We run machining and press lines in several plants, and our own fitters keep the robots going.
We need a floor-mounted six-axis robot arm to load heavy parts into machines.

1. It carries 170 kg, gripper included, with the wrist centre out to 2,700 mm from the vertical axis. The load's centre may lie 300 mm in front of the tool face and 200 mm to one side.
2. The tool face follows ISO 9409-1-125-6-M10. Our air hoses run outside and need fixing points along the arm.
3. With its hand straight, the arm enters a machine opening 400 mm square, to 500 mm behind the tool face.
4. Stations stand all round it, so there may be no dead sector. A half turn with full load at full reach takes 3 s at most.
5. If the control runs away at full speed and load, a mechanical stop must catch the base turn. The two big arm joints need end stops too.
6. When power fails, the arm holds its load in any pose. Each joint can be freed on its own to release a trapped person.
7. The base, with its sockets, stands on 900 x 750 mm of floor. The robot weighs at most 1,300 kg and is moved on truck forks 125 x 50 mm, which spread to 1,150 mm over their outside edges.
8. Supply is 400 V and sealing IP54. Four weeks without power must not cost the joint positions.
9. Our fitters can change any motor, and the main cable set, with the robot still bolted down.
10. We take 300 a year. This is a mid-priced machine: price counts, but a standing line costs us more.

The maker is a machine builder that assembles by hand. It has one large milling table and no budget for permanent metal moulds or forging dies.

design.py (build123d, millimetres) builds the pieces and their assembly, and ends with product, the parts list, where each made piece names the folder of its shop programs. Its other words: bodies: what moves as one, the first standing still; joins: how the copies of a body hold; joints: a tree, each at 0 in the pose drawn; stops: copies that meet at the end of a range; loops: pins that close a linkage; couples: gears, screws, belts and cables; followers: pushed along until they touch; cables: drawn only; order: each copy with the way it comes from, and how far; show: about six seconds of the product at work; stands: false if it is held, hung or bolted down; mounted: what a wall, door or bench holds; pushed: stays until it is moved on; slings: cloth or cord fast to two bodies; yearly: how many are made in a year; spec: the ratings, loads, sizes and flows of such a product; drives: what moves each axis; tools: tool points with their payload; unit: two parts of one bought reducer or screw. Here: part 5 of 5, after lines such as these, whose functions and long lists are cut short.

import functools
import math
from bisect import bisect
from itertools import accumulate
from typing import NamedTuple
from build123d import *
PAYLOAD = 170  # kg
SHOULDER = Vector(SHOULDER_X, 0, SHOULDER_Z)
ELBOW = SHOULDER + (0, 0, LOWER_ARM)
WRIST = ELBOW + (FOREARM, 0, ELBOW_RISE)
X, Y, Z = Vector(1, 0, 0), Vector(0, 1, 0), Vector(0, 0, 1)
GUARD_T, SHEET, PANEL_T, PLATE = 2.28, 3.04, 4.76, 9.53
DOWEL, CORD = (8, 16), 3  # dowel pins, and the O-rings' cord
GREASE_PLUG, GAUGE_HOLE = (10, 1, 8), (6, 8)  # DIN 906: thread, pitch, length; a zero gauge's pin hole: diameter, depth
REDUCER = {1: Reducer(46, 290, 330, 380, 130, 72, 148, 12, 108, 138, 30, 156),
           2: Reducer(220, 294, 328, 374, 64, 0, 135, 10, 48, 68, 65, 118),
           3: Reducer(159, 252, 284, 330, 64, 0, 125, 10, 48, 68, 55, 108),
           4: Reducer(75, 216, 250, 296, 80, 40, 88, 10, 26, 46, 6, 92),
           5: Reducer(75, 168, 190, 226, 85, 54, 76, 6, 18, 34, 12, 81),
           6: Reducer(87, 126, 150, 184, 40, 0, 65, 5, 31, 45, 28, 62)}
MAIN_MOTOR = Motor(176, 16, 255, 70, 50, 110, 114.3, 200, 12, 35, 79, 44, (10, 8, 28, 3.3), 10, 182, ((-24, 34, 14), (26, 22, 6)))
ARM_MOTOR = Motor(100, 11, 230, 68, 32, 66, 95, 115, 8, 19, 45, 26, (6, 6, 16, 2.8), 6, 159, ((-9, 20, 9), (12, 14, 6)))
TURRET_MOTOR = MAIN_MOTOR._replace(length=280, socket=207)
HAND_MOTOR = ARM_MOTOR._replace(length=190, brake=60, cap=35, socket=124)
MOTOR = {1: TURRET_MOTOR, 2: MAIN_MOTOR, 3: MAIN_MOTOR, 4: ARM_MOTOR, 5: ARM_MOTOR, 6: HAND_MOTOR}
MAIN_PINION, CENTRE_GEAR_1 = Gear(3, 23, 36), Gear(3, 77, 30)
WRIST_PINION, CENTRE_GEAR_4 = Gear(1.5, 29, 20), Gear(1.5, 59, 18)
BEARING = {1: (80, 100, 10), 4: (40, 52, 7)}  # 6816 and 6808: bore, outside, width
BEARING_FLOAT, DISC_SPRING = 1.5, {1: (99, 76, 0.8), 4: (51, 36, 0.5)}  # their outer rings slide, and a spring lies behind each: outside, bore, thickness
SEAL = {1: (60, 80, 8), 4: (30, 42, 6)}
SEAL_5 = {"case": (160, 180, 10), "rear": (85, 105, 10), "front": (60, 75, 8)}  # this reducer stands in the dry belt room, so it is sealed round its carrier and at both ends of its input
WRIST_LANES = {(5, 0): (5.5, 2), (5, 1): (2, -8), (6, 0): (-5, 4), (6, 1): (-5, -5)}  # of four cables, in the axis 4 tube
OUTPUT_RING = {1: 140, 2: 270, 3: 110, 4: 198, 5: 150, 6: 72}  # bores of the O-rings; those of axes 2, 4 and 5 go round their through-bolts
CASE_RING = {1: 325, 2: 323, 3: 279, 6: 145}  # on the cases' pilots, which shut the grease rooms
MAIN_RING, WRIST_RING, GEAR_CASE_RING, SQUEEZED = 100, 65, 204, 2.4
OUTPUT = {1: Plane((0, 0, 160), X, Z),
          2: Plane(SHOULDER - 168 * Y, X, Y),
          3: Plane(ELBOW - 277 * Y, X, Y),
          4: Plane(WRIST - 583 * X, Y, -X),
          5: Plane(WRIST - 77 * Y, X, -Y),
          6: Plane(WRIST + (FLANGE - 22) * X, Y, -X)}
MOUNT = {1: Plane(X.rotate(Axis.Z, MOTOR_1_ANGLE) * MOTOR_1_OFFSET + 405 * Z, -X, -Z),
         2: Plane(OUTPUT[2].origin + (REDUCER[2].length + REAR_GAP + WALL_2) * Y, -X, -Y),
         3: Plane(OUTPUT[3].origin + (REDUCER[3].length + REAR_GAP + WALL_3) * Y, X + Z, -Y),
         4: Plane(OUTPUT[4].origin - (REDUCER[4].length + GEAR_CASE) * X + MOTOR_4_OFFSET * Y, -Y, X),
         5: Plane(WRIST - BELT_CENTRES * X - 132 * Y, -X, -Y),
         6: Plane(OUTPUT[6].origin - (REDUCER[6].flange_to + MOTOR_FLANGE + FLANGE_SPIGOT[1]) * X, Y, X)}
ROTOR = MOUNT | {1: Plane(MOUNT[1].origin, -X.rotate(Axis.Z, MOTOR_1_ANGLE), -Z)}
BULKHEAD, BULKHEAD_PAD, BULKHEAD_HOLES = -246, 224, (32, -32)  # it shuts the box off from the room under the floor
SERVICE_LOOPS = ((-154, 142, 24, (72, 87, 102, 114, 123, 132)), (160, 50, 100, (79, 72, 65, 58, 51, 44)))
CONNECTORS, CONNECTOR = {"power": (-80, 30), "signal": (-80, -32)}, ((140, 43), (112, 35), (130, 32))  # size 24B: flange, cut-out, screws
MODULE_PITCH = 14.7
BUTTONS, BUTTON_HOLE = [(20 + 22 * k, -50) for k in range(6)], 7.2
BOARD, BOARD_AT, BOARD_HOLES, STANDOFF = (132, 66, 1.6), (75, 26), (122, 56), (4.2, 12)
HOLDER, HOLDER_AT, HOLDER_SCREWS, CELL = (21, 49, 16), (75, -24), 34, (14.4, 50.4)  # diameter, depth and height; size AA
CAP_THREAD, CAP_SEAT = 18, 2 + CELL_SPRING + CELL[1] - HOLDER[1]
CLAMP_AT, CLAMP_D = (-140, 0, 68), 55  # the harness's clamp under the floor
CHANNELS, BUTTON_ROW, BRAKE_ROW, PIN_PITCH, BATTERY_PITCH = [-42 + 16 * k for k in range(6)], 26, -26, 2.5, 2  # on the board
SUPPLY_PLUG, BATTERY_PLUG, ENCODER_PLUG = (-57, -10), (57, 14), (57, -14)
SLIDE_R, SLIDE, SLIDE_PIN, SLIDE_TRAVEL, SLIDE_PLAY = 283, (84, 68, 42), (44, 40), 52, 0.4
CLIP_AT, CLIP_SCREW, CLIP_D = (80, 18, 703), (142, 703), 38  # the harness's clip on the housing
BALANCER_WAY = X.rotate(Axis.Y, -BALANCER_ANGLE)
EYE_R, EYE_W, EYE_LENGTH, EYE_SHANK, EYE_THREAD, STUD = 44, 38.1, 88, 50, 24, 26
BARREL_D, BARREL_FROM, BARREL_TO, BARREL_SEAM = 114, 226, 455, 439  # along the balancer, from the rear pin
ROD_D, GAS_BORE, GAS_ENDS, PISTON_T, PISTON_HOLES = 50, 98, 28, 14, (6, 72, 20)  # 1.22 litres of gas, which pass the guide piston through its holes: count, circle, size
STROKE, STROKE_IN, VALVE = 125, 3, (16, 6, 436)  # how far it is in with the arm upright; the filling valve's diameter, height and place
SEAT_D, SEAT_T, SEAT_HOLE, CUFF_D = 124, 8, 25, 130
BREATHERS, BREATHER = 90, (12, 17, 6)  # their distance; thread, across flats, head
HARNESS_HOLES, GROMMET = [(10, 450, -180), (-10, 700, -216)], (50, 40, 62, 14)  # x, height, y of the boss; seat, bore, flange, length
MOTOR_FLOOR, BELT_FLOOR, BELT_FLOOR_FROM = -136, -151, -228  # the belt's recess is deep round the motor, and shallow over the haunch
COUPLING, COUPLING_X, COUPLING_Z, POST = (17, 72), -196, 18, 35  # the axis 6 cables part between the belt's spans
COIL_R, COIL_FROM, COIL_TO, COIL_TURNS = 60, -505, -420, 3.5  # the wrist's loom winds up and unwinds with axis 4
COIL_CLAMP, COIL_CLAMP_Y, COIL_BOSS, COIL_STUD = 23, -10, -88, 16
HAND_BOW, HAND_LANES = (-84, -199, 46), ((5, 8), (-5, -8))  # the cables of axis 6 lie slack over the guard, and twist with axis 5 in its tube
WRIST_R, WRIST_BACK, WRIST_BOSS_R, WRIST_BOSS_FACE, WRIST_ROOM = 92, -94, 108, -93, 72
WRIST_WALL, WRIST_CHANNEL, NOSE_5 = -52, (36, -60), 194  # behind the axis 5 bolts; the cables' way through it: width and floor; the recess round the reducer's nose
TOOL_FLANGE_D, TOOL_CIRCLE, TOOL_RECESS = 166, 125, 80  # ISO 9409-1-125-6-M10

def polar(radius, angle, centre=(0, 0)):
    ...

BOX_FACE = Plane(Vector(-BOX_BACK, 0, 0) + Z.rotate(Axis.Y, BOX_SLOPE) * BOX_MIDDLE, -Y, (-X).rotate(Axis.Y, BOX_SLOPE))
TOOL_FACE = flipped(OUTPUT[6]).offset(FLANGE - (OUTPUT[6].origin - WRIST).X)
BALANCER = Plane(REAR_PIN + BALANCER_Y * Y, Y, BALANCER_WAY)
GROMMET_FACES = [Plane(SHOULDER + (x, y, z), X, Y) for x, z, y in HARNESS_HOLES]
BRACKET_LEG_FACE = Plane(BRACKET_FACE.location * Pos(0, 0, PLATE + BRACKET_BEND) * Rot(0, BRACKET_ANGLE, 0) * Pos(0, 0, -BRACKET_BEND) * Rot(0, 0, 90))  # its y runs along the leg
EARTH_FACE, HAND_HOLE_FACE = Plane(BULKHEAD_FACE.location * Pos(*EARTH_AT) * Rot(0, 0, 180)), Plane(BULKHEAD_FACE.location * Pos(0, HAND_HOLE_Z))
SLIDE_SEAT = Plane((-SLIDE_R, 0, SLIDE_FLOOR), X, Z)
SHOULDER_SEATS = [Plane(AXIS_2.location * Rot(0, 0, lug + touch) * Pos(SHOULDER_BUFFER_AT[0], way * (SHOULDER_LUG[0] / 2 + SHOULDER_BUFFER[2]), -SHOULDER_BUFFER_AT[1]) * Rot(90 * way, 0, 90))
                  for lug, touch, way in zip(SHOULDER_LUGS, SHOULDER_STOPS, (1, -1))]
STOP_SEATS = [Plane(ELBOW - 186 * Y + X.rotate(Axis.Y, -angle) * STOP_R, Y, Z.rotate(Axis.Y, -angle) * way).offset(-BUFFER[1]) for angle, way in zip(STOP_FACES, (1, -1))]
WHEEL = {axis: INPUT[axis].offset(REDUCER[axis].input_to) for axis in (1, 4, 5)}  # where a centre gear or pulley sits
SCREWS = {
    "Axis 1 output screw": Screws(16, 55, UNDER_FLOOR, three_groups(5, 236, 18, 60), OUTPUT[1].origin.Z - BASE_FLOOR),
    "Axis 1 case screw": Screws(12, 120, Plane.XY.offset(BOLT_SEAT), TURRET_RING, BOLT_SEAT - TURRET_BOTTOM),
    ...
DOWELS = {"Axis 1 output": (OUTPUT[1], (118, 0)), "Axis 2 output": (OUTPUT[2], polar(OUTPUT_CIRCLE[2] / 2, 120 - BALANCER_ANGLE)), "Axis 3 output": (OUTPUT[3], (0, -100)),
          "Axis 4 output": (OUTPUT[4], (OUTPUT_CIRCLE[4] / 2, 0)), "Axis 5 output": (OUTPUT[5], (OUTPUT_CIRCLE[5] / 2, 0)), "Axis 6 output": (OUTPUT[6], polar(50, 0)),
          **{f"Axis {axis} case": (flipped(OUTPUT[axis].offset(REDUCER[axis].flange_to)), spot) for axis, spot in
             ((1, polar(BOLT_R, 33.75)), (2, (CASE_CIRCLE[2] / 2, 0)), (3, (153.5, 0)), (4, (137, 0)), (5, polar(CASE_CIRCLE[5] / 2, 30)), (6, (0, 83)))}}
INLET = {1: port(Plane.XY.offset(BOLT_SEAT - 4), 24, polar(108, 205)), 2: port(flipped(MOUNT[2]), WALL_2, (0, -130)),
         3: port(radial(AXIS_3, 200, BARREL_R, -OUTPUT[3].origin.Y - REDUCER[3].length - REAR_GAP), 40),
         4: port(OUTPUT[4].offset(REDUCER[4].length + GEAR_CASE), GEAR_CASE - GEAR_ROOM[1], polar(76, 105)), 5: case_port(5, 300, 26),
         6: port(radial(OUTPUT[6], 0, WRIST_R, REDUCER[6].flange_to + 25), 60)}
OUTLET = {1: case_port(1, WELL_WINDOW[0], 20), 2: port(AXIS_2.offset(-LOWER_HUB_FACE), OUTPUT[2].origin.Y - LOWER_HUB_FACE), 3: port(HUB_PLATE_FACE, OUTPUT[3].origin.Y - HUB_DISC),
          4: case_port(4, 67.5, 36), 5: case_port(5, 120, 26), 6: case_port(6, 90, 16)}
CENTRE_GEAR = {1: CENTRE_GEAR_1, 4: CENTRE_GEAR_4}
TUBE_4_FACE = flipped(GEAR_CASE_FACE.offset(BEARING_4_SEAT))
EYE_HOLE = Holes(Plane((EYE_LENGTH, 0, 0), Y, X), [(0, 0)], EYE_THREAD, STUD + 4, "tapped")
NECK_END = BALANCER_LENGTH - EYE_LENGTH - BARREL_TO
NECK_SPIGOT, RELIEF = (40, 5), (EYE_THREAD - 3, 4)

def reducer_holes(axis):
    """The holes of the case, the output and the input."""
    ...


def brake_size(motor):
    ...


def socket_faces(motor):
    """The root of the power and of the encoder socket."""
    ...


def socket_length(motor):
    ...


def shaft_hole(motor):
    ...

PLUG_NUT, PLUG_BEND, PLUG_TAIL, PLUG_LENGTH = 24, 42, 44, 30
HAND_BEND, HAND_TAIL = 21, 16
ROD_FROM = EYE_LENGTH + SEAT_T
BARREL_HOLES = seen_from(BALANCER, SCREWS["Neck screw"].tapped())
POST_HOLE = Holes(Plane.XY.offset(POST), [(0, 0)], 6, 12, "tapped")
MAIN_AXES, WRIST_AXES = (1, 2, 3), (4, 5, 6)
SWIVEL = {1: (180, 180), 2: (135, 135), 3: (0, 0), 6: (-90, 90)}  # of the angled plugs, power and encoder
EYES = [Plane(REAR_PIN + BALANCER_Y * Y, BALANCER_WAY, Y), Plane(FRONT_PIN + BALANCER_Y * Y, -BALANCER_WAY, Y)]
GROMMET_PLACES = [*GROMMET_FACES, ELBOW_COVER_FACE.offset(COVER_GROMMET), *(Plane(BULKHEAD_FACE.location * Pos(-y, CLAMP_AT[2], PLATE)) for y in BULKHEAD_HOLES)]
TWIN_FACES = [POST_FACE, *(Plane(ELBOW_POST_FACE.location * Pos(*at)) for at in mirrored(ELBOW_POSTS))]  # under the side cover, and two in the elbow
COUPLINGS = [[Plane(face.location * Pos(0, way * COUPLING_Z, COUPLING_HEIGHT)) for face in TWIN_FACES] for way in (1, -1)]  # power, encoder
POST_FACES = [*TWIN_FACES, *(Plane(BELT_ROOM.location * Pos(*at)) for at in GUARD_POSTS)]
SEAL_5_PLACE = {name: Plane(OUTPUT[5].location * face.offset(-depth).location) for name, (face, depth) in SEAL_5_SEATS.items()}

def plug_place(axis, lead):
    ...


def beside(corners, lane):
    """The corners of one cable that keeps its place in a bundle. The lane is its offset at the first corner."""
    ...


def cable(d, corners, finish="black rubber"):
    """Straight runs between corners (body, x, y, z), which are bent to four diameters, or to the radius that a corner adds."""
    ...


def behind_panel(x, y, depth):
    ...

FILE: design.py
def at_plug(axis, lead, distance=0):
    """A spot on the line along which a cable leaves its plug."""
    tail, bend = (HAND_TAIL, HAND_BEND) if axis == 6 else (PLUG_TAIL, PLUG_BEND)
    local = (tail + distance, 0, bend) if axis in SWIVEL else (0, 0, PLUG_LENGTH + distance)
    return (CARRIER[axis], *(plug_place(axis, lead) * Pos(*local)).position)


def at_coupling(k, lead, way, distance=0):
    return ("elbow" if k else "forearm", *(COUPLINGS[lead][k].origin + X * way * (COUPLING[1] / 2 + distance)))


def on_bracket(along):
    """A spot on the line through the bracket's two clips."""
    return ("lower arm", *BRACKET_LEG_FACE.from_local_coords((CLIP_AT[0] - CLIP_SCREW[0], along, CLIP_AT[1] - MOUNT[2].origin.Y)))


def by_wrist(body, x, y, z, *radius):
    return (body, *(WRIST + (x, y, z)), *radius)


CARRIER = {1: "turret", 2: "turret", 3: "elbow", 4: "elbow", 5: "forearm", 6: "wrist"}
BUNDLE, CONDUIT = (0, -9.5), 36  # the middle of the eight cables that go on past the turret, in the axis 1 tube; the corrugated conduit round them, outside the links
LANES = {(1, 0): (-8, 21.5), (1, 1): (-19.5, 15.5), (2, 0): (8, 21.5), (2, 1): (19.5, 15.5), (3, 0): (0, 0), (3, 1): polar(10.3, 150),
         (4, 0): polar(11.8, 190), (4, 1): polar(10.3, 230), (5, 0): polar(11.8, 270), (5, 1): polar(10.3, 310), (6, 0): polar(11.8, 350), (6, 1): polar(10.3, 30)}
TURRET_LANES = {(1, 0): (-7.5, 4), (1, 1): (-11, -8), (2, 0): (7.5, 4), (2, 1): (11, -8)}  # of the other four, in their grommet in the bulkhead
LOWER_HOLE, UPPER_HOLE = (face.origin for face in GROMMET_FACES)
LOWER_LOOP = [("turret", *CLIP_AT[:2], 800, 150), ("turret", 40, 60, 930, 150), ("turret", 40, 215, 1080, 112), ("lower arm", 185, 120, 1175, 120), ("lower arm", LOWER_HOLE.X, -80, LOWER_HOLE.Z, 120)]
UPPER_LOOP = [("lower arm", UPPER_HOLE.X, *on_bracket(83)[2:], 150), (*on_bracket(560), 115), ("lower arm", 100, 440, 1600, 150), ("lower arm", ELBOW.X, 400, ELBOW.Z, 115)]
TRUNK = [("base", *BUNDLE, 150), ("turret", *BUNDLE, 450), ("turret", *BUNDLE, 560), ("turret", *CLIP_AT[:2], 640), *LOWER_LOOP,
         ("lower arm", LOWER_HOLE.X, -300, LOWER_HOLE.Z, 70), ("lower arm", UPPER_HOLE.X, -300, UPPER_HOLE.Z, 60), *UPPER_LOOP,
         ("elbow", ELBOW.X, 168, ELBOW.Z), ("elbow", ELBOW.X + 126, 168, ELBOW.Z), ("elbow", ELBOW.X + 126, COUPLINGS[0][1].origin.Y, ELBOW.Z), ("elbow", ELBOW.X + 126, COUPLINGS[0][1].origin.Y, ELBOW.Z + 100)]
CONDUITS = [[("turret", *CLIP_AT[:2], CLIP_AT[2] - 14), *LOWER_LOOP, ("lower arm", *(LOWER_HOLE - Y * GROMMET[3]))],
            [("lower arm", *(UPPER_HOLE - Y * GROMMET[3])), *UPPER_LOOP, ("elbow", *GROMMET_PLACES[2].offset(-GROMMET[3]).origin)]]
COIL_STEPS = round(4 * COIL_TURNS)
# The axis 4 tube stands still with the elbow. Past it the wrist's loom is a coil, which a turn of axis 4 bends between R47 and R84 and hardly twists
COIL = [by_wrist("elbow", -730, 0, 0), by_wrist("elbow", -564, 0, 0), by_wrist("forearm", -561, 0, 0),
        *(by_wrist("forearm", COIL_FROM - back, y, z, 40) for back, y, z in ((22, 0, 0), (9, -14, -80), (5, 72, -72))),
        *(by_wrist("forearm", COIL_FROM + (COIL_TO - COIL_FROM) * k / (COIL_STEPS + 1), *polar(COIL_R * math.sqrt(2), 225 + 90 * (k - COIL_STEPS)), COIL_R) for k in range(COIL_STEPS)),
        by_wrist("forearm", COIL_TO, -COIL_R, -COIL_R, 38), by_wrist("forearm", COIL_TO, COIL_CLAMP_Y, -COIL_R)]


def module_of(axis):
    """The place of an axis's module along its connector: its motor's cable and its brake's lead both end there."""
    return (3.5 - axis) * MODULE_PITCH


def service_loop(axis, lead, hole):
    """From the module sideways through the box, and back to its place (y, z) in a grommet."""
    (x, y), (turn, first, second, depths), radius = CONNECTORS[("power", "signal")[lead]], SERVICE_LOOPS[lead], 3.1 * MOTOR[axis].leads[lead][2]
    start, corner = (behind_panel(x + module_of(axis), y - 4, depth) for depth in (18, depths[axis - 1]))
    loop = [start, (*corner, radius), *(("base", corner[1], *spot, radius) for spot in ((turn, first), (turn, second), (hole[0], hole[1] + 24 * lead)))]
    return loop + [("base", BULKHEAD - 56, hole[0], hole[1] + 20), ("base", BULKHEAD - 24, *hole)] * lead  # a signal cable passes over the power loops


def motor_cable(axis, lead):
    """From its module in the base's connector to the motor, or for axes 5 and 6 to a coupling in the elbow. It is drawn in by its module, which passes every hole."""
    lane, end = LANES[axis, lead], at_plug(axis, lead)
    trunk, (down, across) = beside(TRUNK, (*lane, 0)), TURRET_LANES.get((axis, lead), lane)
    (x, y), hole = trunk[0][1:3], (BULKHEAD_HOLES[axis > 2] + across, CLAMP_AT[2] - down)
    start = [*service_loop(axis, lead, hole), ("base", BULKHEAD + 20, *hole), ("base", CLAMP_AT[0] - 26, y, CLAMP_AT[2] - x), ("base", x, y, CLAMP_AT[2] - x)]
    if axis == 1:
        bends = ([(x, y, 524), (-102, 14, 524), (-102, 14, 430), (*end[1:3], 430)], [(x, y, 494), (-100, -8, 494), (-100, -8, 422), (-160, 90, 422), (*end[1:3], 422)])[lead]
        way = [*trunk[:2], *(("turret", *bend) for bend in bends)]
    elif axis == 2:
        turn = at_plug(axis, lead, (140, 120)[lead])
        way = [*trunk[:2], ("turret", x, y, turn[3] + 8), turn]
    elif axis == 3:
        way = [*trunk[:-4], (*trunk[-4][:2], 168, trunk[-4][3]), at_plug(axis, lead, 66)]
    else:
        last = [at_plug(axis, lead, 34), end] if axis == 4 else [at_coupling(axis - 4, lead, -1)]
        height = last[0][3]
        way, end = [*trunk[:-1], ("elbow", ELBOW.X + 156 - (height - WRIST.Z + 73) / 3, last[0][2], height), *last[:-1]], last[-1]
    return cable(MOTOR[axis].leads[lead][2], [*start, *way, end])


def loom_cable(axis, lead):
    """From the elbow's coupling through the axis 4 tube and the coil, to the axis 5 motor or over the belt's guard to the coupling of axis 6."""
    across, up = WRIST_LANES[axis, lead]
    coil = beside(COIL, TUBE_4_FACE.x_dir * across + TUBE_4_FACE.y_dir * up)
    start = [at_coupling(axis - 4, lead, 1), at_coupling(axis - 4, lead, 1, 100), ("elbow", coil[0][1] - 40, *coil[0][2:]), *coil[1:-1]]
    _, x, _, z = coil[-1]
    if axis == 5:
        end = at_plug(axis, lead)
        way = [("forearm", x, end[2], z), ("forearm", x, *end[2:]), end]
    else:
        end, cross = at_coupling(0, lead, -1), MOUNT[5].origin.X - 70
        way = [("forearm", x, COIL_R + 6 + 8 * lead, z, COIL_R), by_wrist("forearm", COIL_TO + 26, COIL_R + 8 * lead, COIL_R + 8 * lead, COIL_R), by_wrist("forearm", COIL_TO + 40, -30, COIL_R + 8 * lead),
               ("forearm", cross, -84, WRIST.Z + 8 - 16 * lead), ("forearm", cross, HAND_BOW[1], WRIST.Z + 8 - 16 * lead, 28), at_coupling(0, lead, -1, 40), end]
    return cable(MOTOR[axis].leads[lead][2], [*start, *way])


def wrist_cable(lead):
    """A round torsion cable: from its coupling in a slack bow to the axis 5 tube, through it, and half round the axis 6 motor to its plug."""
    start, end, (x, z), (bow, outer, wide) = at_coupling(0, lead, 1), at_plug(6, lead), HAND_LANES[lead], HAND_BOW
    over, under = math.copysign(wide, start[3] - WRIST.Z), math.copysign(brake_size(HAND_MOTOR) / 2 + 11, end[3] - WRIST.Z)
    slack = [at_coupling(0, lead, 1, 20), by_wrist("forearm", bow, outer, over), by_wrist("forearm", x, outer, z, 28), by_wrist("forearm", x, BELT_FLOOR, z)]
    motor = [by_wrist("wrist", x, WRIST_BOSS_FACE, z), by_wrist("wrist", x, WRIST_WALL, z, 28), by_wrist("wrist", x, WRIST_WALL, under, 28), ("wrist", *end[1:3], WRIST.Z + under, 28)]
    return cable(HAND_MOTOR.leads[lead][2], [start, *slack, *motor, end])


def wire(d, start, end, depth, finish):
    """A loop behind the panel, between two spots (x, y, depth)."""
    return cable(d, [behind_panel(*start), behind_panel(*start[:2], depth), behind_panel(*end[:2], depth), behind_panel(*end)], finish)


def on_board(x, y):
    return BOARD_AT[0] + x, BOARD_AT[1] - y, STANDOFF[1] + BOARD[2]


def on_insert(kind, x):
    return CONNECTORS[kind][0] + x, CONNECTORS[kind][1] + 12, 18


EARTH_PIN = on_insert("power", -50)
CABLES = [*(motor_cable(axis, lead) for axis in MOTOR for lead in (0, 1)), *(loom_cable(axis, lead) for axis, lead in WRIST_LANES), wrist_cable(0), wrist_cable(1),
          *(cable(CONDUIT, corners, "black plastic") for corners in CONDUITS),
          *(wire(1.4, (x + 2.5 * way, y, 19), on_board(channel + way * PIN_PITCH / 2, BUTTON_ROW), 50, "red plastic") for (x, y), channel in zip(BUTTONS, CHANNELS) for way in (-1, 1)),
          *(wire(3.5, on_insert("power", module_of(axis)), on_board(channel, BRAKE_ROW), 36 + 4 * axis, "grey plastic") for axis, channel in zip(MOTOR, CHANNELS)),
          wire(5, on_insert("power", 42), on_board(*SUPPLY_PLUG), 45, "grey plastic"), wire(3, on_insert("signal", 42), on_board(*ENCODER_PLUG), 32, "grey plastic"),
          *(wire(1.4, (HOLDER_AT[0] + 5 * way, HOLDER_AT[1], HOLDER[1]), on_board(BATTERY_PLUG[0] + way * BATTERY_PITCH / 2, BATTERY_PLUG[1]), 62, "black plastic") for way in (-1, 1)),
          cable(4, [behind_panel(*EARTH_PIN), behind_panel(*EARTH_PIN[:2], 70), *(("base", *EARTH_FACE.from_local_coords((-along, 0, height))) for along, height in ((150, 84), (150, 16), (40, 3.2), (21, 3.2)))], "green plastic")]

# ================================================================ product
MOTOR_NAME = {1: "Turret motor", 2: "Main motor", 3: "Main motor", 4: "Forearm motor", 5: "Forearm motor", 6: "Wrist motor"}
WHEEL_NAME = {1: "Main pinion", 4: "Wrist pinion", 5: "Small pulley"}
WASHER_NAME = {1: "Main end washer", 4: "Wrist end washer", 5: "Pulley washer"}
SIZE_NAME = {axis: "Main" if axis in MAIN_AXES else "Wrist" for axis in MOTOR}
CASE_RING_NAME = {1: "Axis 1 case O-ring", 2: "Axis 2 case O-ring", 3: "Main case O-ring", 6: "Axis 6 case O-ring"}
RING_NAME = {axis: f"{name} motor O-ring" for axis, name in SIZE_NAME.items() if axis != 5}


def of_axis(names, axis, part=""):
    """The copy that an axis has, of a piece that several axes share."""
    return f"{names[axis]} {part}".strip() + f"-{sum(names[k] == names[axis] for k in names if k <= axis)}"


def copies(name, count=None):
    return [f"{name}-{k + 1}" for k in range(count or len(SCREWS[name].points))]


def one(*names):
    return [f"{name}-1" for name in names]


def screw_copies(*names):
    return [copy for name in names for copy in copies(name)]


def dowel_of(name):
    return f"Dowel-{list(DOWELS).index(name) + 1}"


def inlet(axis):
    return f"Grease plug-{axis}"


def outlet(axis):
    return f"Grease plug-{len(INLET) + axis}"


def plugs_of(axis):
    return [of_axis(SIZE_NAME | {6: "Axis 6"}, axis, f"{lead} plug") for lead in ("power", "encoder")]


def fixed_side(axis):
    """What stands still of an axis: the motor's housing and the reducer's case."""
    extras = [of_axis(names, axis) for names in (RING_NAME, CASE_RING_NAME) if axis in names] + [inlet(axis)] + [outlet(axis)] * (axis not in (2, 3))
    return [*(of_axis(MOTOR_NAME, axis, part) for part in ("stator", "brake", "encoder")), *plugs_of(axis), *extras, f"Axis {axis} reducer case-1", dowel_of(f"Axis {axis} case"),
            *screw_copies(f"Axis {axis} motor screw", f"Axis {axis} case screw")]


def output_side(axis):
    bolts = [f"Axis {axis} {name} screw" for name in (("outer", "inner") if axis == 3 else ("output",))]
    return [*one(f"Axis {axis} reducer output", f"Axis {axis} O-ring"), dowel_of(f"Axis {axis} output"), *screw_copies(*bolts)]


def rotor_side(axis):
    driven = [*one(WHEEL_NAME[axis], WASHER_NAME[axis]), f"Axis {axis} end screw-1"] if axis in WHEEL else one(f"Axis {axis} reducer input")
    return [of_axis(MOTOR_NAME, axis, "rotor"), of_axis(SIZE_NAME, axis, "key"), *driven]


def made(material, finish, *names):
    return {name: {"folder": name.lower().replace(" ", "_"), "material": material, "finish": finish} for name in names}


def unit(bought, finish="steel", material="steel", grams=None, threads=()):
    return {"bought": bought, "finish": finish, "material": material} | ({"grams": grams} if grams else {}) | ({"threads": list(threads)} if threads else {})


def threads_of(*patterns):
    return [thread for holes in patterns for thread in holes.threads()]


def stud(d, pitch, start, end, male=True):
    return {"male": male, "d": d, "pitch": pitch, "from": list(start), "to": list(end)}


def motor_pieces(name, motor, rating, speed, brake, grams):
    bought = f"AC servo motor {motor.frame} square, 400 V, {rating}, {speed} rpm at most, with 24 V brake of {brake} N m, absolute encoder and thermistor"
    sockets = [stud(plug - 6, 1, face.origin, face.offset(socket_length(motor)).origin) for face, (_, plug, _) in zip(socket_faces(motor), motor.leads)]
    return {f"{name} stator": unit(bought, "black paint", "aluminium", grams[0]), f"{name} rotor": unit(bought, grams=grams[1], threads=shaft_hole(motor).threads()),
            f"{name} brake": unit(bought, "black paint", "aluminium", grams[2], sockets), f"{name} encoder": unit(bought, "light grey paint", "aluminium", grams[3])}

def reducer_pieces(axis, torque, tilt, grams):
    r = REDUCER[axis]
    bought = f"{'hollow ' if r.hollow else ''}cycloidal reducer {r.ratio}:1, {torque} N m, with {'' if r.hollow else 'its input gear, '}seal and main bearings for {tilt}"
    return {f"Axis {axis} reducer {part}": unit(bought, WHITE if part == "case" and axis in WRIST_AXES else "steel", grams=mass, threads=threads_of(*holes))
            for part, mass, holes in zip(("case", "output", "input"), grams, reducer_holes(axis))}


def plug_piece(motor, lead, name, grams):
    return unit(name, "nickel", "zinc", grams, [stud(motor.leads[lead][1] - 6, 1, (0, 0, 1), (0, 0, socket_length(motor)), False)])


WHITE, BLACK = "white paint", "black paint"
SCREW_FINISH = dict.fromkeys(("Near pocket screw", "Far pocket screw", "Neck screw", "Side cover screw", "Axis 6 output screw"), "blackened steel")
GAS_SPRING = f"nitrogen gas spring 36 kN at 183 bar, 45 kN at the end of its {STROKE} stroke, rod {ROD_D}, 1.22 l of gas, with filling valve"
PIECES = {
    **made("ductile iron", BLACK, "Base"),
    **made("ductile iron", WHITE, "Turret", "Lower arm", "Elbow housing", "Wrist body"),
    **made("aluminium A356", WHITE, "Forearm", "Side cover", "Elbow cover"),  # the foundry delivers them in temper T6, which has no step of its own
    **made("mild steel S235", WHITE, "Fork pocket", "Hatch", "Elbow hatch", "Wrist hatch", "Arm plate", "Hub plate", "Harness bracket"),
    **made("mild steel S235", "zinc steel", "Connector panel", "Gland plate", "Motor plate", "Axis 1 cable tube", "Axis 4 cable tube", "Belt guard", "Crush tube"),
    **made("structural steel S355", BLACK, "Stop cover"),
    **made("case-hardening steel 16MnCr5", "steel", "Main pinion", "Wrist pinion", "Axis 1 centre gear", "Axis 4 centre gear"),
    **made("steel C45", "blackened steel", "Main end washer", "Wrist end washer", "Pulley washer", "Small pulley", "Bellows seat"),
    **made("alloy steel 42CrMo4", "nickel", "Tool flange"),
    **made("alloy steel 42CrMo4", WHITE, "Front pin", "Rear pin"),
    **made("alloy steel 42CrMo4", "blackened steel", "Balancer eye", "Balancer neck", "Stop slide"),
    **made("aluminium 6061-T6", "aluminium", "Gear case", "Large pulley", "Axis 5 cable tube"),
    **made("aluminium 6061-T6", WHITE, "Motor flange"),
    **made("rubber NBR", "black rubber", "Panel gasket", "Hatch gasket", "Elbow hatch gasket", "Wrist hatch gasket", "Side cover gasket", "Elbow cover gasket"),
    **made("foam", "black rubber", "Gland gasket"),  # closed-cell EPDM
    **made("FR4", "green plastic", "Brake board"),
    **motor_pieces("Turret motor", TURRET_MOTOR, "6 kW, 38 N m", 4000, 72, (20000, 8000, 4700, 800)),
    **motor_pieces("Main motor", MAIN_MOTOR, "5.5 kW, 35 N m", 4000, 72, (17500, 7000, 4700, 800)),
    **motor_pieces("Forearm motor", ARM_MOTOR, "2.5 kW, 9.55 N m", 5000, 18, (4200, 1700, 1800, 200)),
    **motor_pieces("Wrist motor", HAND_MOTOR, "1.5 kW, 7.2 N m", 4000, 10, (3200, 1300, 1300, 200)),
    **reducer_pieces(1, 4000, "20 kN m", (35000, 53000, 9000)), **reducer_pieces(2, 6500, "18 kN m and 55 kN", (21500, 55500, 1100)), **reducer_pieces(3, 4900, "11 kN m", (16000, 38900, 1100)),
    **reducer_pieces(4, 1600, "5.8 kN m", (10500, 17500, 2400)), **reducer_pieces(5, 1200, "3 kN m", (5200, 8000, 1600)), **reducer_pieces(6, 600, "1.7 kN m", (3500, 4700, 300)),
    "Main key": unit("parallel key DIN 6885 A 10x8x28"), "Wrist key": unit("parallel key DIN 6885 A 6x6x16"),
    **{f"Axis {axis} bearing {ring} ring": unit(f"ball bearing {name}") for axis, name in ((1, "6816 C3, 80x100x10"), (4, "6808 C3, 40x52x7")) for ring in ("inner", "outer")},
    **{f"Axis {axis} disc spring": unit("disc spring for ball bearings {}x{}x{}".format(*size), material="spring steel") | {"flexible": True} for axis, size in DISC_SPRING.items()},
    **{f"Pivot bearing {ring} ring": unit("sealed full-complement roller bearing SL04 5008 PP, 40x68x38") for ring in ("inner", "outer")},
    **{f"Axis {axis} lip seal": unit("rotary shaft seal DIN 3760 {}x{}x{}".format(*size), "black rubber", "rubber FKM") for axis, size in SEAL.items()},
    **{f"Axis 5 {name} seal": unit("rotary shaft seal DIN 3760 {}x{}x{}".format(*size), "black rubber", "rubber FKM") for name, size in SEAL_5.items()},
    "Toothed belt": unit("toothed belt HTD 896-8M-20", "black rubber", "rubber CR", 110),
    "Gas spring rod": unit(GAS_SPRING, "chrome", grams=3200, threads=[stud(EYE_THREAD, 2, (0, 0, EYE_LENGTH - STUD), (0, 0, ROD_FROM))]),
    "Gas spring barrel": unit(GAS_SPRING, BLACK, grams=7500, threads=threads_of(*BARREL_HOLES)),
    "Bellows": unit("round bellows of coated fabric, 142 x 172, with clamped cuffs", "light grey plastic", "fabric", 220),
    "Breather": unit("sintered breather plug M12 x 1.5", "brass", "brass", 12, [stud(BREATHER[0], 1.5, (0, 0, 0), (0, 0, 1 - SEAT_T))]),
    "Buffer": unit("polyurethane buffer 50x25 on an M12 stud", "white plastic", "TPU", 90, [stud(12, 1.75, (0, 0, 0), (0, 0, -15))]),
    "Shoulder buffer": unit("polyurethane block buffer 60x32x25 on a steel plate", "white plastic", "TPU", 130),
    "Power connector": unit("heavy-duty connector size 24B, 690 V, six modules of 3 x 40 A and 4 x 10 A, earthed and coded bulkhead housing", "grey paint", "aluminium", 420),
    "Signal connector": unit("heavy-duty connector size 24B, six screened modules of 12 poles, coded bulkhead housing", "grey paint", "aluminium", 360),
    "Brake release button": unit("push button, momentary, 24 V 3 A, M7 neck", "black plastic", "PA6", 5, [stud(7, 0.75, (0, 0, 3), (0, 0, -PANEL_T))]),
    "Button nut": unit("panel nut M7 x 0.75", "nickel", "brass", threads=[stud(7, 0.75, (0, 0, 2), (0, 0, 0), False)]),
    "Hose clip": unit("worm-drive hose clip 120-140 x 7.5", "stainless steel", "stainless steel 304"),
    "Encoder battery": unit("lithium primary cell 3.6 V ER14505, size AA", "blue plastic", grams=18),
    "Battery holder": unit("sealed panel holder for one AA cell, with leads", "black plastic", "PP", 14, [stud(CAP_THREAD, 1, (0, 0, HOLDER[2]), (0, 0, CAP_SEAT - 2), False)]),
    "Battery spring": unit("conical contact spring for an AA cell, free length 9", "nickel", "spring steel") | {"flexible": True},
    "Battery cap": unit("screw cap with contact, of a panel holder for one AA cell", "black plastic", "PP", 5, [stud(CAP_THREAD, 1, (0, 0, HOLDER[2]), (0, 0, CAP_SEAT))]),
    "Harness clamp": unit("rubber-lined pipe clamp 55 on an M8 stud", "zinc steel", grams=110, threads=[stud(8, 1.25, (0, 0, 0), (0, 0, -12))]),
    "Tube insert": unit("split sealing insert 27, for cables 2 x 9 and 2 x 6", "black rubber", "rubber NBR"),
    "Coil clamp": unit("rubber-lined pipe clamp 23 on an M8 stud", "zinc steel", grams=45, threads=[stud(8, 1.25, (0, 0, 0), (0, 0, -COIL_STUD))]),
    "Coupling post": unit(f"hexagon spacer M6 x {POST}, male and female", "zinc steel", threads=[stud(6, 1, (0, 0, 0), (0, 0, -10)), *POST_HOLE.threads()]),
    "Coupling clip": unit("twin pipe clip 2 x 17", "zinc steel"),
    "Power coupling": unit("in-line plug and socket M15, 6 poles, keyed, 630 V 20 A", "nickel", "zinc", 55),
    "Encoder coupling": unit("in-line plug and socket M15, 12 poles, keyed, screened", "nickel", "zinc", 50),
    "Earth lug": unit("ring terminal M6, 4 mm2", "tin", "copper"),
    "Harness clip": unit("cushioned P-clip 38 x 20", "zinc steel", grams=50),
    "Grommet": unit("split push-in sealing grommet 50, for up to eight cables or their conduit", "black rubber", "rubber EPDM"),
    "Grease plug": unit("taper screw plug DIN 906 M10x1", "zinc steel", threads=[stud(*GREASE_PLUG[:2], (0, 0, 0), (0, 0, -GREASE_PLUG[2]))]),
    "Main power plug": plug_piece(MAIN_MOTOR, 0, "angled motor plug, 8 poles, keyed, 630 V 44 A", 190),
    "Main encoder plug": plug_piece(MAIN_MOTOR, 1, "angled encoder plug, 10 poles, keyed", 70),
    "Wrist power plug": plug_piece(ARM_MOTOR, 0, "straight motor plug, 8 poles, keyed, 630 V 20 A", 35),
    "Wrist encoder plug": plug_piece(ARM_MOTOR, 1, "straight encoder plug, 8 poles, keyed", 15),
    "Axis 6 power plug": plug_piece(HAND_MOTOR, 0, "angled motor plug, 8 poles, keyed, 630 V 20 A", 45),
    "Axis 6 encoder plug": plug_piece(HAND_MOTOR, 1, "angled encoder plug, 8 poles, keyed", 20),
    **{f"Axis {axis} O-ring": {"bought": f"ORING {size}x{CORD}"} for axis, size in OUTPUT_RING.items()},
    **{name: {"bought": f"ORING {CASE_RING[axis]}x{CORD}"} for axis, name in CASE_RING_NAME.items()}, "Gear case O-ring": {"bought": f"ORING {GEAR_CASE_RING}x{CORD}"},
    "Main motor O-ring": {"bought": f"ORING {MAIN_RING}x{CORD}"}, "Wrist motor O-ring": {"bought": f"ORING {WRIST_RING}x{CORD}"},
    "Dowel": {"bought": "ISO2338 {}x{}".format(*DOWEL)}, "Washer": {"bought": "ISO7089 M8"}, "Standoff": {"bought": f"STANDOFF M3x{STANDOFF[1]}"},
    **{name: {"bought": f"{these.standard} M{these.size}x{these.length}", "finish": SCREW_FINISH.get(name, "zinc steel")} for name, these in SCREWS.items()},
}
PIECES["Balancer eye"]["threads"] = EYE_HOLE.threads()
PIECES["Balancer neck"]["threads"] = [stud(EYE_THREAD, 2, (0, 0, NECK_END + RELIEF[1]), (0, 0, NECK_END + STUD))]

COUPLED = [[f"{name}-{k + 1}" for name in ("Coupling post", "Coupling clip", "Power coupling", "Encoder coupling")] for k in range(len(TWIN_FACES))]
GUARD_POST_COPIES = copies("Coupling post", len(POST_FACES))[len(TWIN_FACES):]
BODIES = {
    "base": one("Base"),
    "stop slide": [*one("Stop slide"), *copies("Crush tube", 4)],
    "turret": [*one("Turret", "Axis 1 bearing outer ring", "Axis 1 disc spring", "Axis 1 lip seal", "Rear pin", "Pivot bearing inner ring", "Harness clip"), *copies("Fork pocket", 2), *fixed_side(1), *fixed_side(2),
               *screw_copies("Rear pin screw", "Near pocket screw", "Far pocket screw", "Clip screw")],
    "lower arm": [*one("Lower arm", "Arm plate", "Hub plate", "Front pin", "Harness bracket"), "Pivot bearing inner ring-2", *copies("Harness clip", 3)[1:], outlet(2), outlet(3),
                  *copies("Buffer", 2), *copies("Shoulder buffer", 2), *copies("Grommet", 2), *output_side(2), *output_side(3),
                  *screw_copies("Front pin screw", "Arm plate screw", "Hub plate screw", "Front buffer screw", "Rear buffer screw", "Bracket screw", "Bracket clip screw")],
    "elbow": [*one("Elbow housing", "Elbow cover", "Elbow cover gasket", "Elbow hatch", "Elbow hatch gasket", "Gear case", "Gear case O-ring", "Axis 4 bearing outer ring", "Axis 4 disc spring", "Axis 4 cable tube", "Tube insert"),
              "Grommet-3", *COUPLED[1], *COUPLED[2], *fixed_side(3), *fixed_side(4), *screw_copies("Elbow cover screw", "Elbow hatch screw", "Gear case screw", "Elbow coupling screw")],
    "forearm": [*one("Forearm", "Axis 4 lip seal", "Axis 5 case seal", "Coil clamp", "Side cover", "Side cover gasket", "Hatch", "Hatch gasket", "Motor plate", "Toothed belt", "Belt guard"), *copies("Washer", 4), *COUPLED[0], *GUARD_POST_COPIES,
                *output_side(4), *fixed_side(5), *screw_copies("Side cover screw", "Hatch screw", "Motor plate screw", "Coupling screw", "Guard screw")],
    "wrist": [*one("Wrist body", "Wrist hatch", "Wrist hatch gasket", "Axis 5 cable tube", "Axis 5 rear seal", "Axis 5 front seal", "Motor flange"), *copies("Wrist hatch screw"), *output_side(5), *fixed_side(6)],
    "flange": [*one("Tool flange"), *output_side(6)],
    **{f"axis {axis} rotor": rotor_side(axis) for axis in MOTOR},
    **{f"axis {axis} input": [*one(f"Axis {axis} reducer input", f"Axis {axis} centre gear", f"Axis {axis} bearing inner ring"), *copies(f"Axis {axis} gear screw")] for axis in CENTRE_GEAR},
    "axis 5 input": [*one("Axis 5 reducer input", "Large pulley"), *copies("Pulley screw")],
    "balancer rod": one("Gas spring rod", "Balancer eye", "Pivot bearing outer ring", "Bellows seat", "Bellows", "Hose clip") + copies("Breather", 2),
    "balancer barrel": [*one("Gas spring barrel", "Balancer neck"), "Balancer eye-2", "Pivot bearing outer ring-2", "Hose clip-2", *copies("Neck screw")],
}


class Joint(NamedTuple):
    on: str
    moves: str
    way: Vector
    range: tuple
    speed: float
    rated: float
    peak: float


# Each rating is at most 0.8 of the motor's torque times the gearing, and within its reducer's; the drives limit a start to the peak.
# The load's centre may lie 335 past the flange. Axis 2 then carries up to 10.8 kN m, of which the gas spring leaves the drive 6 in its worst pose; axis 3 carries 4.42, axes 4 and 5 0.98.
# Axis 1's bearings carry 13.2 kN m standing. Those of axis 2 carry 46 kN and 8.4 kN m from the gas spring in a quick stroke; 5.3 kN more in a full swing, 8 kN m more at axis 1's peak torque.
# The bearings of axis 4 carry 2.5 kN m standing and 5.1 at axis 3's peak torque; those of axis 5 carry 1 and 2.1.
# When all brakes drop in a loaded descent, axis 5 is asked for 2.4 kN m and axis 4 for 1.9; their brakes hold 2.7.
AXES = {1: Joint("base", "turret", Z, (-180, 180), 115, 4000, 10000), 2: Joint("turret", "lower arm", Y, (-60, 80), 105, 6150, 12000),
        3: Joint("lower arm", "elbow", -Y, (-78, 205), 121, 4450, 10000), 4: Joint("elbow", "forearm", X, (-360, 360), 180, 1160, 2400),
        5: Joint("forearm", "wrist", -Y, (-135, 135), 173, 1140, 2400), 6: Joint("wrist", "flange", X, (-360, 360), 260, 490, 1250)}
CENTRE = {1: OUTPUT[1].origin, 2: SHOULDER, 3: ELBOW, 4: OUTPUT[4].origin, 5: WRIST, 6: TOOL_FACE.origin}


def hinge(name, on, moves, at, way, **more):
    return {"name": name, "type": "hinge", "on": on, "moves": moves, "at": at, "axis": way, **more}


def first_stage(axis):
    return f"axis {axis} {'input' if REDUCER[axis].hollow else 'rotor'}"


def put(names, way, travel=400):
    return {"put": [names] if isinstance(names, str) else names, "from": way, "travel": travel}


def screw_in(name):
    return put(copies(name), SCREWS[name].seat.z_dir, SCREWS[name].length + 30)


def group(name, first, *steps):
    return {"group": name, "steps": [{"put": [first] if isinstance(first, str) else first}, *steps]}


def shut_inlet(axis):
    return put(inlet(axis), INLET[axis].face.z_dir, 30)


def shut_outlet(axis):
    return put(outlet(axis), OUTLET[axis].face.z_dir, 30)


def plug_in(axis):
    return put(plugs_of(axis), MOUNT[axis].x_dir, 200)


def motor_group(axis, *plate):
    """A motor with its key, and with wheel, washer and end screw unless its shaft goes into the reducer."""
    way, ring = MOUNT[axis].z_dir, [put(of_axis(RING_NAME, axis), MOUNT[axis].z_dir, 100)] if axis in RING_NAME else []
    wheel = [put(one(WHEEL_NAME[axis]), way, 60), put(one(WASHER_NAME[axis]), way, 30), screw_in(f"Axis {axis} end screw")] if axis in WHEEL else []
    return group(f"motor {axis}", [of_axis(MOTOR_NAME, axis, part) for part in ("stator", "rotor", "brake", "encoder")], *ring, *plate, put(of_axis(SIZE_NAME, axis, "key"), ROTOR[axis].x_dir, 100),
                 *wheel, *([plug_in(axis)] if axis in (2, 3, 5) else []))


def fit_motor(axis):
    return [motor_group(axis), put(f"@motor {axis}", -MOUNT[axis].z_dir), screw_in(f"Axis {axis} motor screw")]


def reducer_group(axis):
    """A reducer with its seals and O-rings, both dowels and the plugs in its case."""
    way, plugs = OUTPUT[axis].z_dir, [shut_outlet(axis)] * (axis not in (2, 3)) + [shut_inlet(axis)] * (axis == 5)
    ring = [put(of_axis(CASE_RING_NAME, axis), way, 80)] if axis in CASE_RING else []
    ring += [put(f"Axis 5 {name} seal-1", place.z_dir, 30) for name, place in SEAL_5_PLACE.items() if axis == 5]
    return group(f"reducer {axis}", one(*(f"Axis {axis} reducer {part}" for part in ("case", "output", "input"))), put(f"Axis {axis} O-ring-1", -way, 30), *ring,
                 put(dowel_of(f"Axis {axis} output"), -way, 30), put(dowel_of(f"Axis {axis} case"), way, 120), *plugs)


def covered(cover, gasket, bolts):
    way = SCREWS[bolts].seat.z_dir
    return [put(gasket, way, 200), put(cover, way, 200), screw_in(bolts)]


def rings(bearing, k=1):
    return [f"{bearing} {ring} ring-{k}" for ring in ("inner", "outer")]


def fit_couplings(k):
    post, clip, *couplings = COUPLED[k]
    way = TWIN_FACES[k].z_dir
    return [put(post, way, 80), group(f"couplings {k + 1}", clip, put(couplings, X, 80)), put(f"@couplings {k + 1}", way, 80)]


def fit_centre_gear(axis):
    """Its bearing is warmed and slid on, so that no press force goes through the reducer."""
    way = OUTPUT[axis].z_dir
    return [put(f"Axis {axis} centre gear-1", way), screw_in(f"Axis {axis} gear screw"), put(rings(f"Axis {axis} bearing"), way, 40), put(f"Axis {axis} disc spring-1", way, 40)]


OUT = BOX_FACE.z_dir
ORDER = [
    {"put": ["Base-1"]}, group("stop", "Stop slide-1", put(copies("Crush tube", 2), -Y, 20), put(copies("Crush tube", 4)[2:], Y, 20)),
    put("@stop", Z, 80), put("Stop cover-1", Z, 100), screw_in("Stop cover screw"),
    put("Axis 1 cable tube-1", Z), reducer_group(1), put("@reducer 1", Z), screw_in("Axis 1 output screw"), *fit_centre_gear(1),
    put("Harness clamp-1", -Z, 150), put("Earth lug-1", -X, 60), screw_in("Earth screw"),
    put("Turret-1", Z), screw_in("Axis 1 case screw"), put("Axis 1 lip seal-1", Z, 60), shut_inlet(1), *fit_motor(1),
    group("lower arm", "Lower arm-1", reducer_group(2), put("@reducer 2", Y), screw_in("Axis 2 output screw"), put(copies("Grommet", 2), Y), shut_outlet(2), shut_outlet(3),
          *(put(name, seat.z_dir, 30) for name, seat in zip(copies("Buffer", 2) + copies("Shoulder buffer", 2), STOP_SEATS + SHOULDER_SEATS)), screw_in("Front buffer screw"), screw_in("Rear buffer screw")),
    put("@lower arm", -Y, 600), screw_in("Axis 2 case screw"), shut_inlet(2), *fit_motor(2),
    group("elbow", "Elbow housing-1", reducer_group(3), put("@reducer 3", -Y), screw_in("Axis 3 case screw"), shut_inlet(3), *fit_couplings(1), *fit_couplings(2), screw_in("Elbow coupling screw")),
    put("@elbow", Y), screw_in("Axis 3 outer screw"), screw_in("Axis 3 inner screw"), *fit_motor(3),
    group("forearm", "Forearm-1", put("Axis 4 lip seal-1", -X, 60), {"put": ["Coil clamp-1"], "path": [Z * 75, X * 90, Y * 250]},
          reducer_group(5), put("@reducer 5", Y), screw_in("Axis 5 case screw"),
          group("wrist", "Wrist body-1", put("Axis 5 cable tube-1", -Y), group("axis 6 drive", "Motor flange-1", shut_inlet(6), *fit_motor(6)), put("@axis 6 drive", X),
                reducer_group(6), put("@reducer 6", X), screw_in("Axis 6 case screw"), put("Tool flange-1", X), screw_in("Axis 6 output screw"), plug_in(6)),
          put("@wrist", Y), screw_in("Axis 5 output screw"), put("Large pulley-1", -Y), screw_in("Pulley screw"),
          motor_group(5, put("Motor plate-1", -Y, 100), screw_in("Axis 5 motor screw")), put("@motor 5", -Y), put(copies("Washer", 4), -Y, 100), screw_in("Motor plate screw"),
          {"put": ["Toothed belt-1"], "in_place": "wound"},  # it is laid over the pulleys slack, and the motor plate is drawn back to tension it
          put(GUARD_POST_COPIES, -Y, 80), *fit_couplings(0), screw_in("Coupling screw"), put("Belt guard-1", -Y, 80), screw_in("Guard screw"),
          reducer_group(4), put("@reducer 4", -X), screw_in("Axis 4 output screw"), *fit_centre_gear(4),
          group("gear case", "Gear case-1", put("Axis 4 cable tube-1", X, 60), put("Tube insert-1", X, 40), put("Gear case O-ring-1", X, 30), shut_inlet(4)),
          put("@gear case", -X), screw_in("Gear case screw"), *fit_motor(4), plug_in(4)),
    put("@forearm", X, 600),
    *({"put": [name], "path": [X * 50, (place.position - WRIST).project_to_plane(Plane.YZ)]} for name, place in zip(copies("Axis 4 case screw"), SCREWS["Axis 4 case screw"].places())),
    group("balancer", one("Gas spring rod", "Gas spring barrel"), put("Bellows-1", -BALANCER_WAY, 250), put("Bellows seat-1", -BALANCER_WAY, 60), put(copies("Breather", 2), -BALANCER_WAY, 30),
          put("Hose clip-1", -BALANCER_WAY, 60), put("Hose clip-2", BALANCER_WAY, 250),
          put("Balancer neck-1", BALANCER_WAY, 60), screw_in("Neck screw"), put("Balancer eye-1", -BALANCER_WAY, 60), put("Balancer eye-2", BALANCER_WAY, 60),
          put(rings("Pivot bearing", 1), Y, 100), put(rings("Pivot bearing", 2), Y, 100)),
    # The gas spring goes in empty and is filled in place
    {"put": ["@balancer"], "path": [[-150, 0, 200], [-700, 0, 0]]}, put(one("Rear pin", "Front pin"), -Y), screw_in("Rear pin screw"), screw_in("Front pin screw"),
    plug_in(1), put("Harness clip-1", Y, 60), screw_in("Clip screw"),
    put("Harness bracket-1", Y, 60), screw_in("Bracket screw"), put(copies("Harness clip", 3)[1:], BRACKET_LEG_FACE.z_dir, 40), screw_in("Bracket clip screw"),
    group("gland", "Gland plate-1", put(copies("Grommet", 5)[3:], -X, 60)), *({"put": [name], "path": [X * -36, OUT * 200]} for name in ("Gland gasket-1", "@gland")), screw_in("Gland screw"),
    group("panel", "Connector panel-1", put(copies("Standoff", 4), OUT, 30), put(one("Power connector", "Signal connector"), OUT, 60), screw_in("Connector screw"),
          put(copies("Brake release button", len(BUTTONS)), -OUT, 40), put(copies("Button nut", len(BUTTONS)), OUT, 20),
          put("Brake board-1", -OUT, 60), screw_in("Board screw"), put("Battery holder-1", OUT, 60), screw_in("Battery screw")),
    *covered("@panel", "Panel gasket-1", "Panel screw"), put("Battery spring-1", OUT, 70), put("Encoder battery-1", OUT, 70), put("Battery cap-1", OUT, 30),
    *covered("Wrist hatch-1", "Wrist hatch gasket-1", "Wrist hatch screw"), *covered("Elbow cover-1", "Elbow cover gasket-1", "Elbow cover screw"), put("Grommet-3", Y, 60),
    *covered("Side cover-1", "Side cover gasket-1", "Side cover screw"), *covered("Hatch-1", "Hatch gasket-1", "Hatch screw"), *covered("Elbow hatch-1", "Elbow hatch gasket-1", "Elbow hatch screw"),
    put(one("Arm plate", "Hub plate"), -Y, 150), screw_in("Arm plate screw"), screw_in("Hub plate screw"),
    put("Fork pocket-1", -Y, 100), screw_in("Near pocket screw"), put("Fork pocket-2", Y, 100), screw_in("Far pocket screw"),
]


def pose(*angles, seconds):
    return {"move": {f"axis {k + 1}": angle for k, angle in enumerate(angles)}, "seconds": seconds}


product = {
    "name": "Six-axis industrial robot arm, 170 kg, 2,700 mm",
    "yearly": 300,
    "pieces": PIECES,
    "bodies": BODIES,
    # Screws go in with thread-locker, which also seals the motor screws of axes 2 and 3; the joins have no word for it
    "joins": [["Axis 1 cable tube-1", "Base-1", "press"], ["Axis 4 cable tube-1", "Gear case-1", "press"],  # each is also bedded in retaining compound, which seals it
              ["Axis 5 cable tube-1", "Wrist body-1", "press"], ["Tube insert-1", "Axis 4 cable tube-1", "press"], *([tube, "Stop slide-1", "glue"] for tube in copies("Crush tube", 4)),
              *([clip, coupling, "clamp"] for _, clip, *couplings in COUPLED for coupling in couplings),
              *([f"Axis {axis} bearing inner ring-1", f"Axis {axis} centre gear-1", "press"] for axis in BEARING),
              ["Axis 1 lip seal-1", "Turret-1", "press"], ["Axis 4 lip seal-1", "Forearm-1", "press"],
              *([f"Axis 5 {name} seal-1", f"Axis 5 reducer {'case' if name == 'case' else 'output'}-1", "press"] for name in SEAL_5),
              *([f"Pivot bearing outer ring-{k}", f"Balancer eye-{k}", "press"] for k in (1, 2)),
              *([grommet, host, "press"] for grommet, host in zip(copies("Grommet", 5), one("Lower arm", "Lower arm", "Elbow cover", "Gland plate", "Gland plate"))),
              *([standoff, "Connector panel-1", "press"] for standoff in copies("Standoff", 4)),
              *([dowel_of(name), f"{name[:6]} reducer {name[7:]}-1", "press"] for name in DOWELS),
              ["Hose clip-1", "Bellows-1", "clamp"]],  # the second clip clamps the other cuff to the barrel, but a join stays within one body
    "joints": [*(hinge(f"axis {axis}", j.on, j.moves, CENTRE[axis], j.way, range=j.range) for axis, j in AXES.items()),
               *(hinge(f"axis {axis} rotor", CARRIER[axis], f"axis {axis} rotor", MOUNT[axis].origin, j.way) for axis, j in AXES.items()),
               *(hinge(f"axis {axis} input", CARRIER[axis], f"axis {axis} input", WHEEL[axis].origin, AXES[axis].way) for axis in WHEEL),
               hinge("balancer swing", "turret", "balancer rod", BALANCER.origin, Y, range=(-13, 14)),
               # The gas pushes this slide out, toward the upright arm; a joint has no word for that force
               {"name": "balancer stroke", "type": "slide", "on": "balancer rod", "moves": "balancer barrel", "at": BALANCER.offset(BARREL_FROM).origin, "axis": BALANCER_WAY, "range": (STROKE_IN - STROKE, STROKE_IN)},
               {"name": "axis 1 stop", "type": "slide", "on": "base", "moves": "stop slide", "at": SLIDE_SEAT.origin, "axis": Y, "range": (-SLIDE_TRAVEL, SLIDE_TRAVEL)}],
    "stops": [{"joint": "axis 1 stop", "at": way * SLIDE_TRAVEL, "between": [tube, "Base-1"]} for way, tube in zip((-1, 1), copies("Crush tube", 4)[::2])],
    "followers": [{"joint": "axis 1 stop", "between": ["Stop slide-1", "Turret-1"], "pushed": True}],
    "loops": [{"between": ["balancer barrel", "lower arm"], "at": EYES[1].origin, "axis": Y}],
    "couples": [*({"follows": first_stage(axis), "drive": f"axis {axis}", "ratio": REDUCER[axis].ratio * (-1 if CARRIER[axis] == j.moves else 1),
                   "between": one(f"Axis {axis} reducer input", f"Axis {axis} reducer output"), "unit": True} for axis, j in AXES.items()),
                *({"follows": f"axis {axis} rotor", "drive": f"axis {axis} input", "ratio": -CENTRE_GEAR[axis].teeth / small.teeth, "between": one(WHEEL_NAME[axis], f"Axis {axis} centre gear")}
                  for axis, small in ((1, MAIN_PINION), (4, WRIST_PINION))),
                {"follows": "axis 5 rotor", "drive": "axis 5 input", "between": one("Small pulley", "Large pulley"), "belt": "Toothed belt-1"}],
    "slings": [["Bellows-1", "balancer rod", "balancer barrel"]],
    "drives": [{"joint": f"axis {axis}", "by": [of_axis(MOTOR_NAME, axis, part) for part in ("stator", "rotor")], "rated": j.rated, "peak": j.peak, "speed": j.speed, "brake": True} for axis, j in AXES.items()],
    "tools": [{"on": "Tool flange-1", "at": TOOL_FACE.origin, "payload_kg": PAYLOAD}],
    # The controller's cabinet is left out. It holds the six drives, the 24 V supply and the two-channel stop circuit, which cuts the drives and drops the brakes.
    # Power connector, 400 V from the drives, one module of 40 A contacts each: axes 1 to 3 take 17 A (38 A at their peak) on 4 x 4 mm2, axes 4 to 6 take up to 8 A (17 A peak) on 4 x 1.5 mm2, with couplings of 20 A.
    # From their couplings under the side cover, the two leads of axis 6 are round torsion cables for 360 degrees a metre; axis 5 twists them by 135 over 0.4 m.
    # Earth: the connector's housing earths the panel, a wire the base, and each motor's cable the link that carries it. The lower arm holds only sheathed, screened cables.
    # 24 V brakes: one output of the cabinet each, 0.9 A on axes 1 to 3, 0.7 A on axes 4 and 5 and 0.5 A on axis 6, on a pair in the motor's power cable.
    # 24 V for release by hand, 4.6 A, live only while the cabinet's key is turned: power connector, the board's fuse, then button 1 to 6 and its diode to the module of axis 1 to 6.
    # Across each brake the board has a diode in series with a 33 V Zener, so that the coil's current dies and the brake closes in some 40 ms.
    # Signal connector, 5 V 0.2 A from each drive: encoder data and thermistor on one screened cable for each motor.
    # 3.6 V battery, under 1 mA: through the board's diode and resistor to the signal connector, and on to all six encoders' turn counters. It is changed from outside, with the controller on.
    "cables": CABLES,
    "order": ORDER,
    "show": [pose(-70, 42, -22, 0, -26, -60, seconds=1.2), pose(-70, 15, 5, 0, -80, -60, seconds=0.8), pose(110, -10, 10, 0, -90, 150, seconds=1.8),
             pose(110, 30, -8, 90, 40, 300, seconds=1), pose(0, 0, 0, 0, 0, 0, seconds=1.4)],
    "spec": {"grams": 1030000,
             "volts": 400, "ip": 54, "mates": [["Tool flange-1", f"PCD {TOOL_CIRCLE}"]],
             "loads": [{"on": "Tool flange-1", "newtons": round(9.81 * PAYLOAD), "way": -Z, "at": TOOL_FACE.origin}]},
    "stands": False,
    "mounted": ["Base-1"],
}
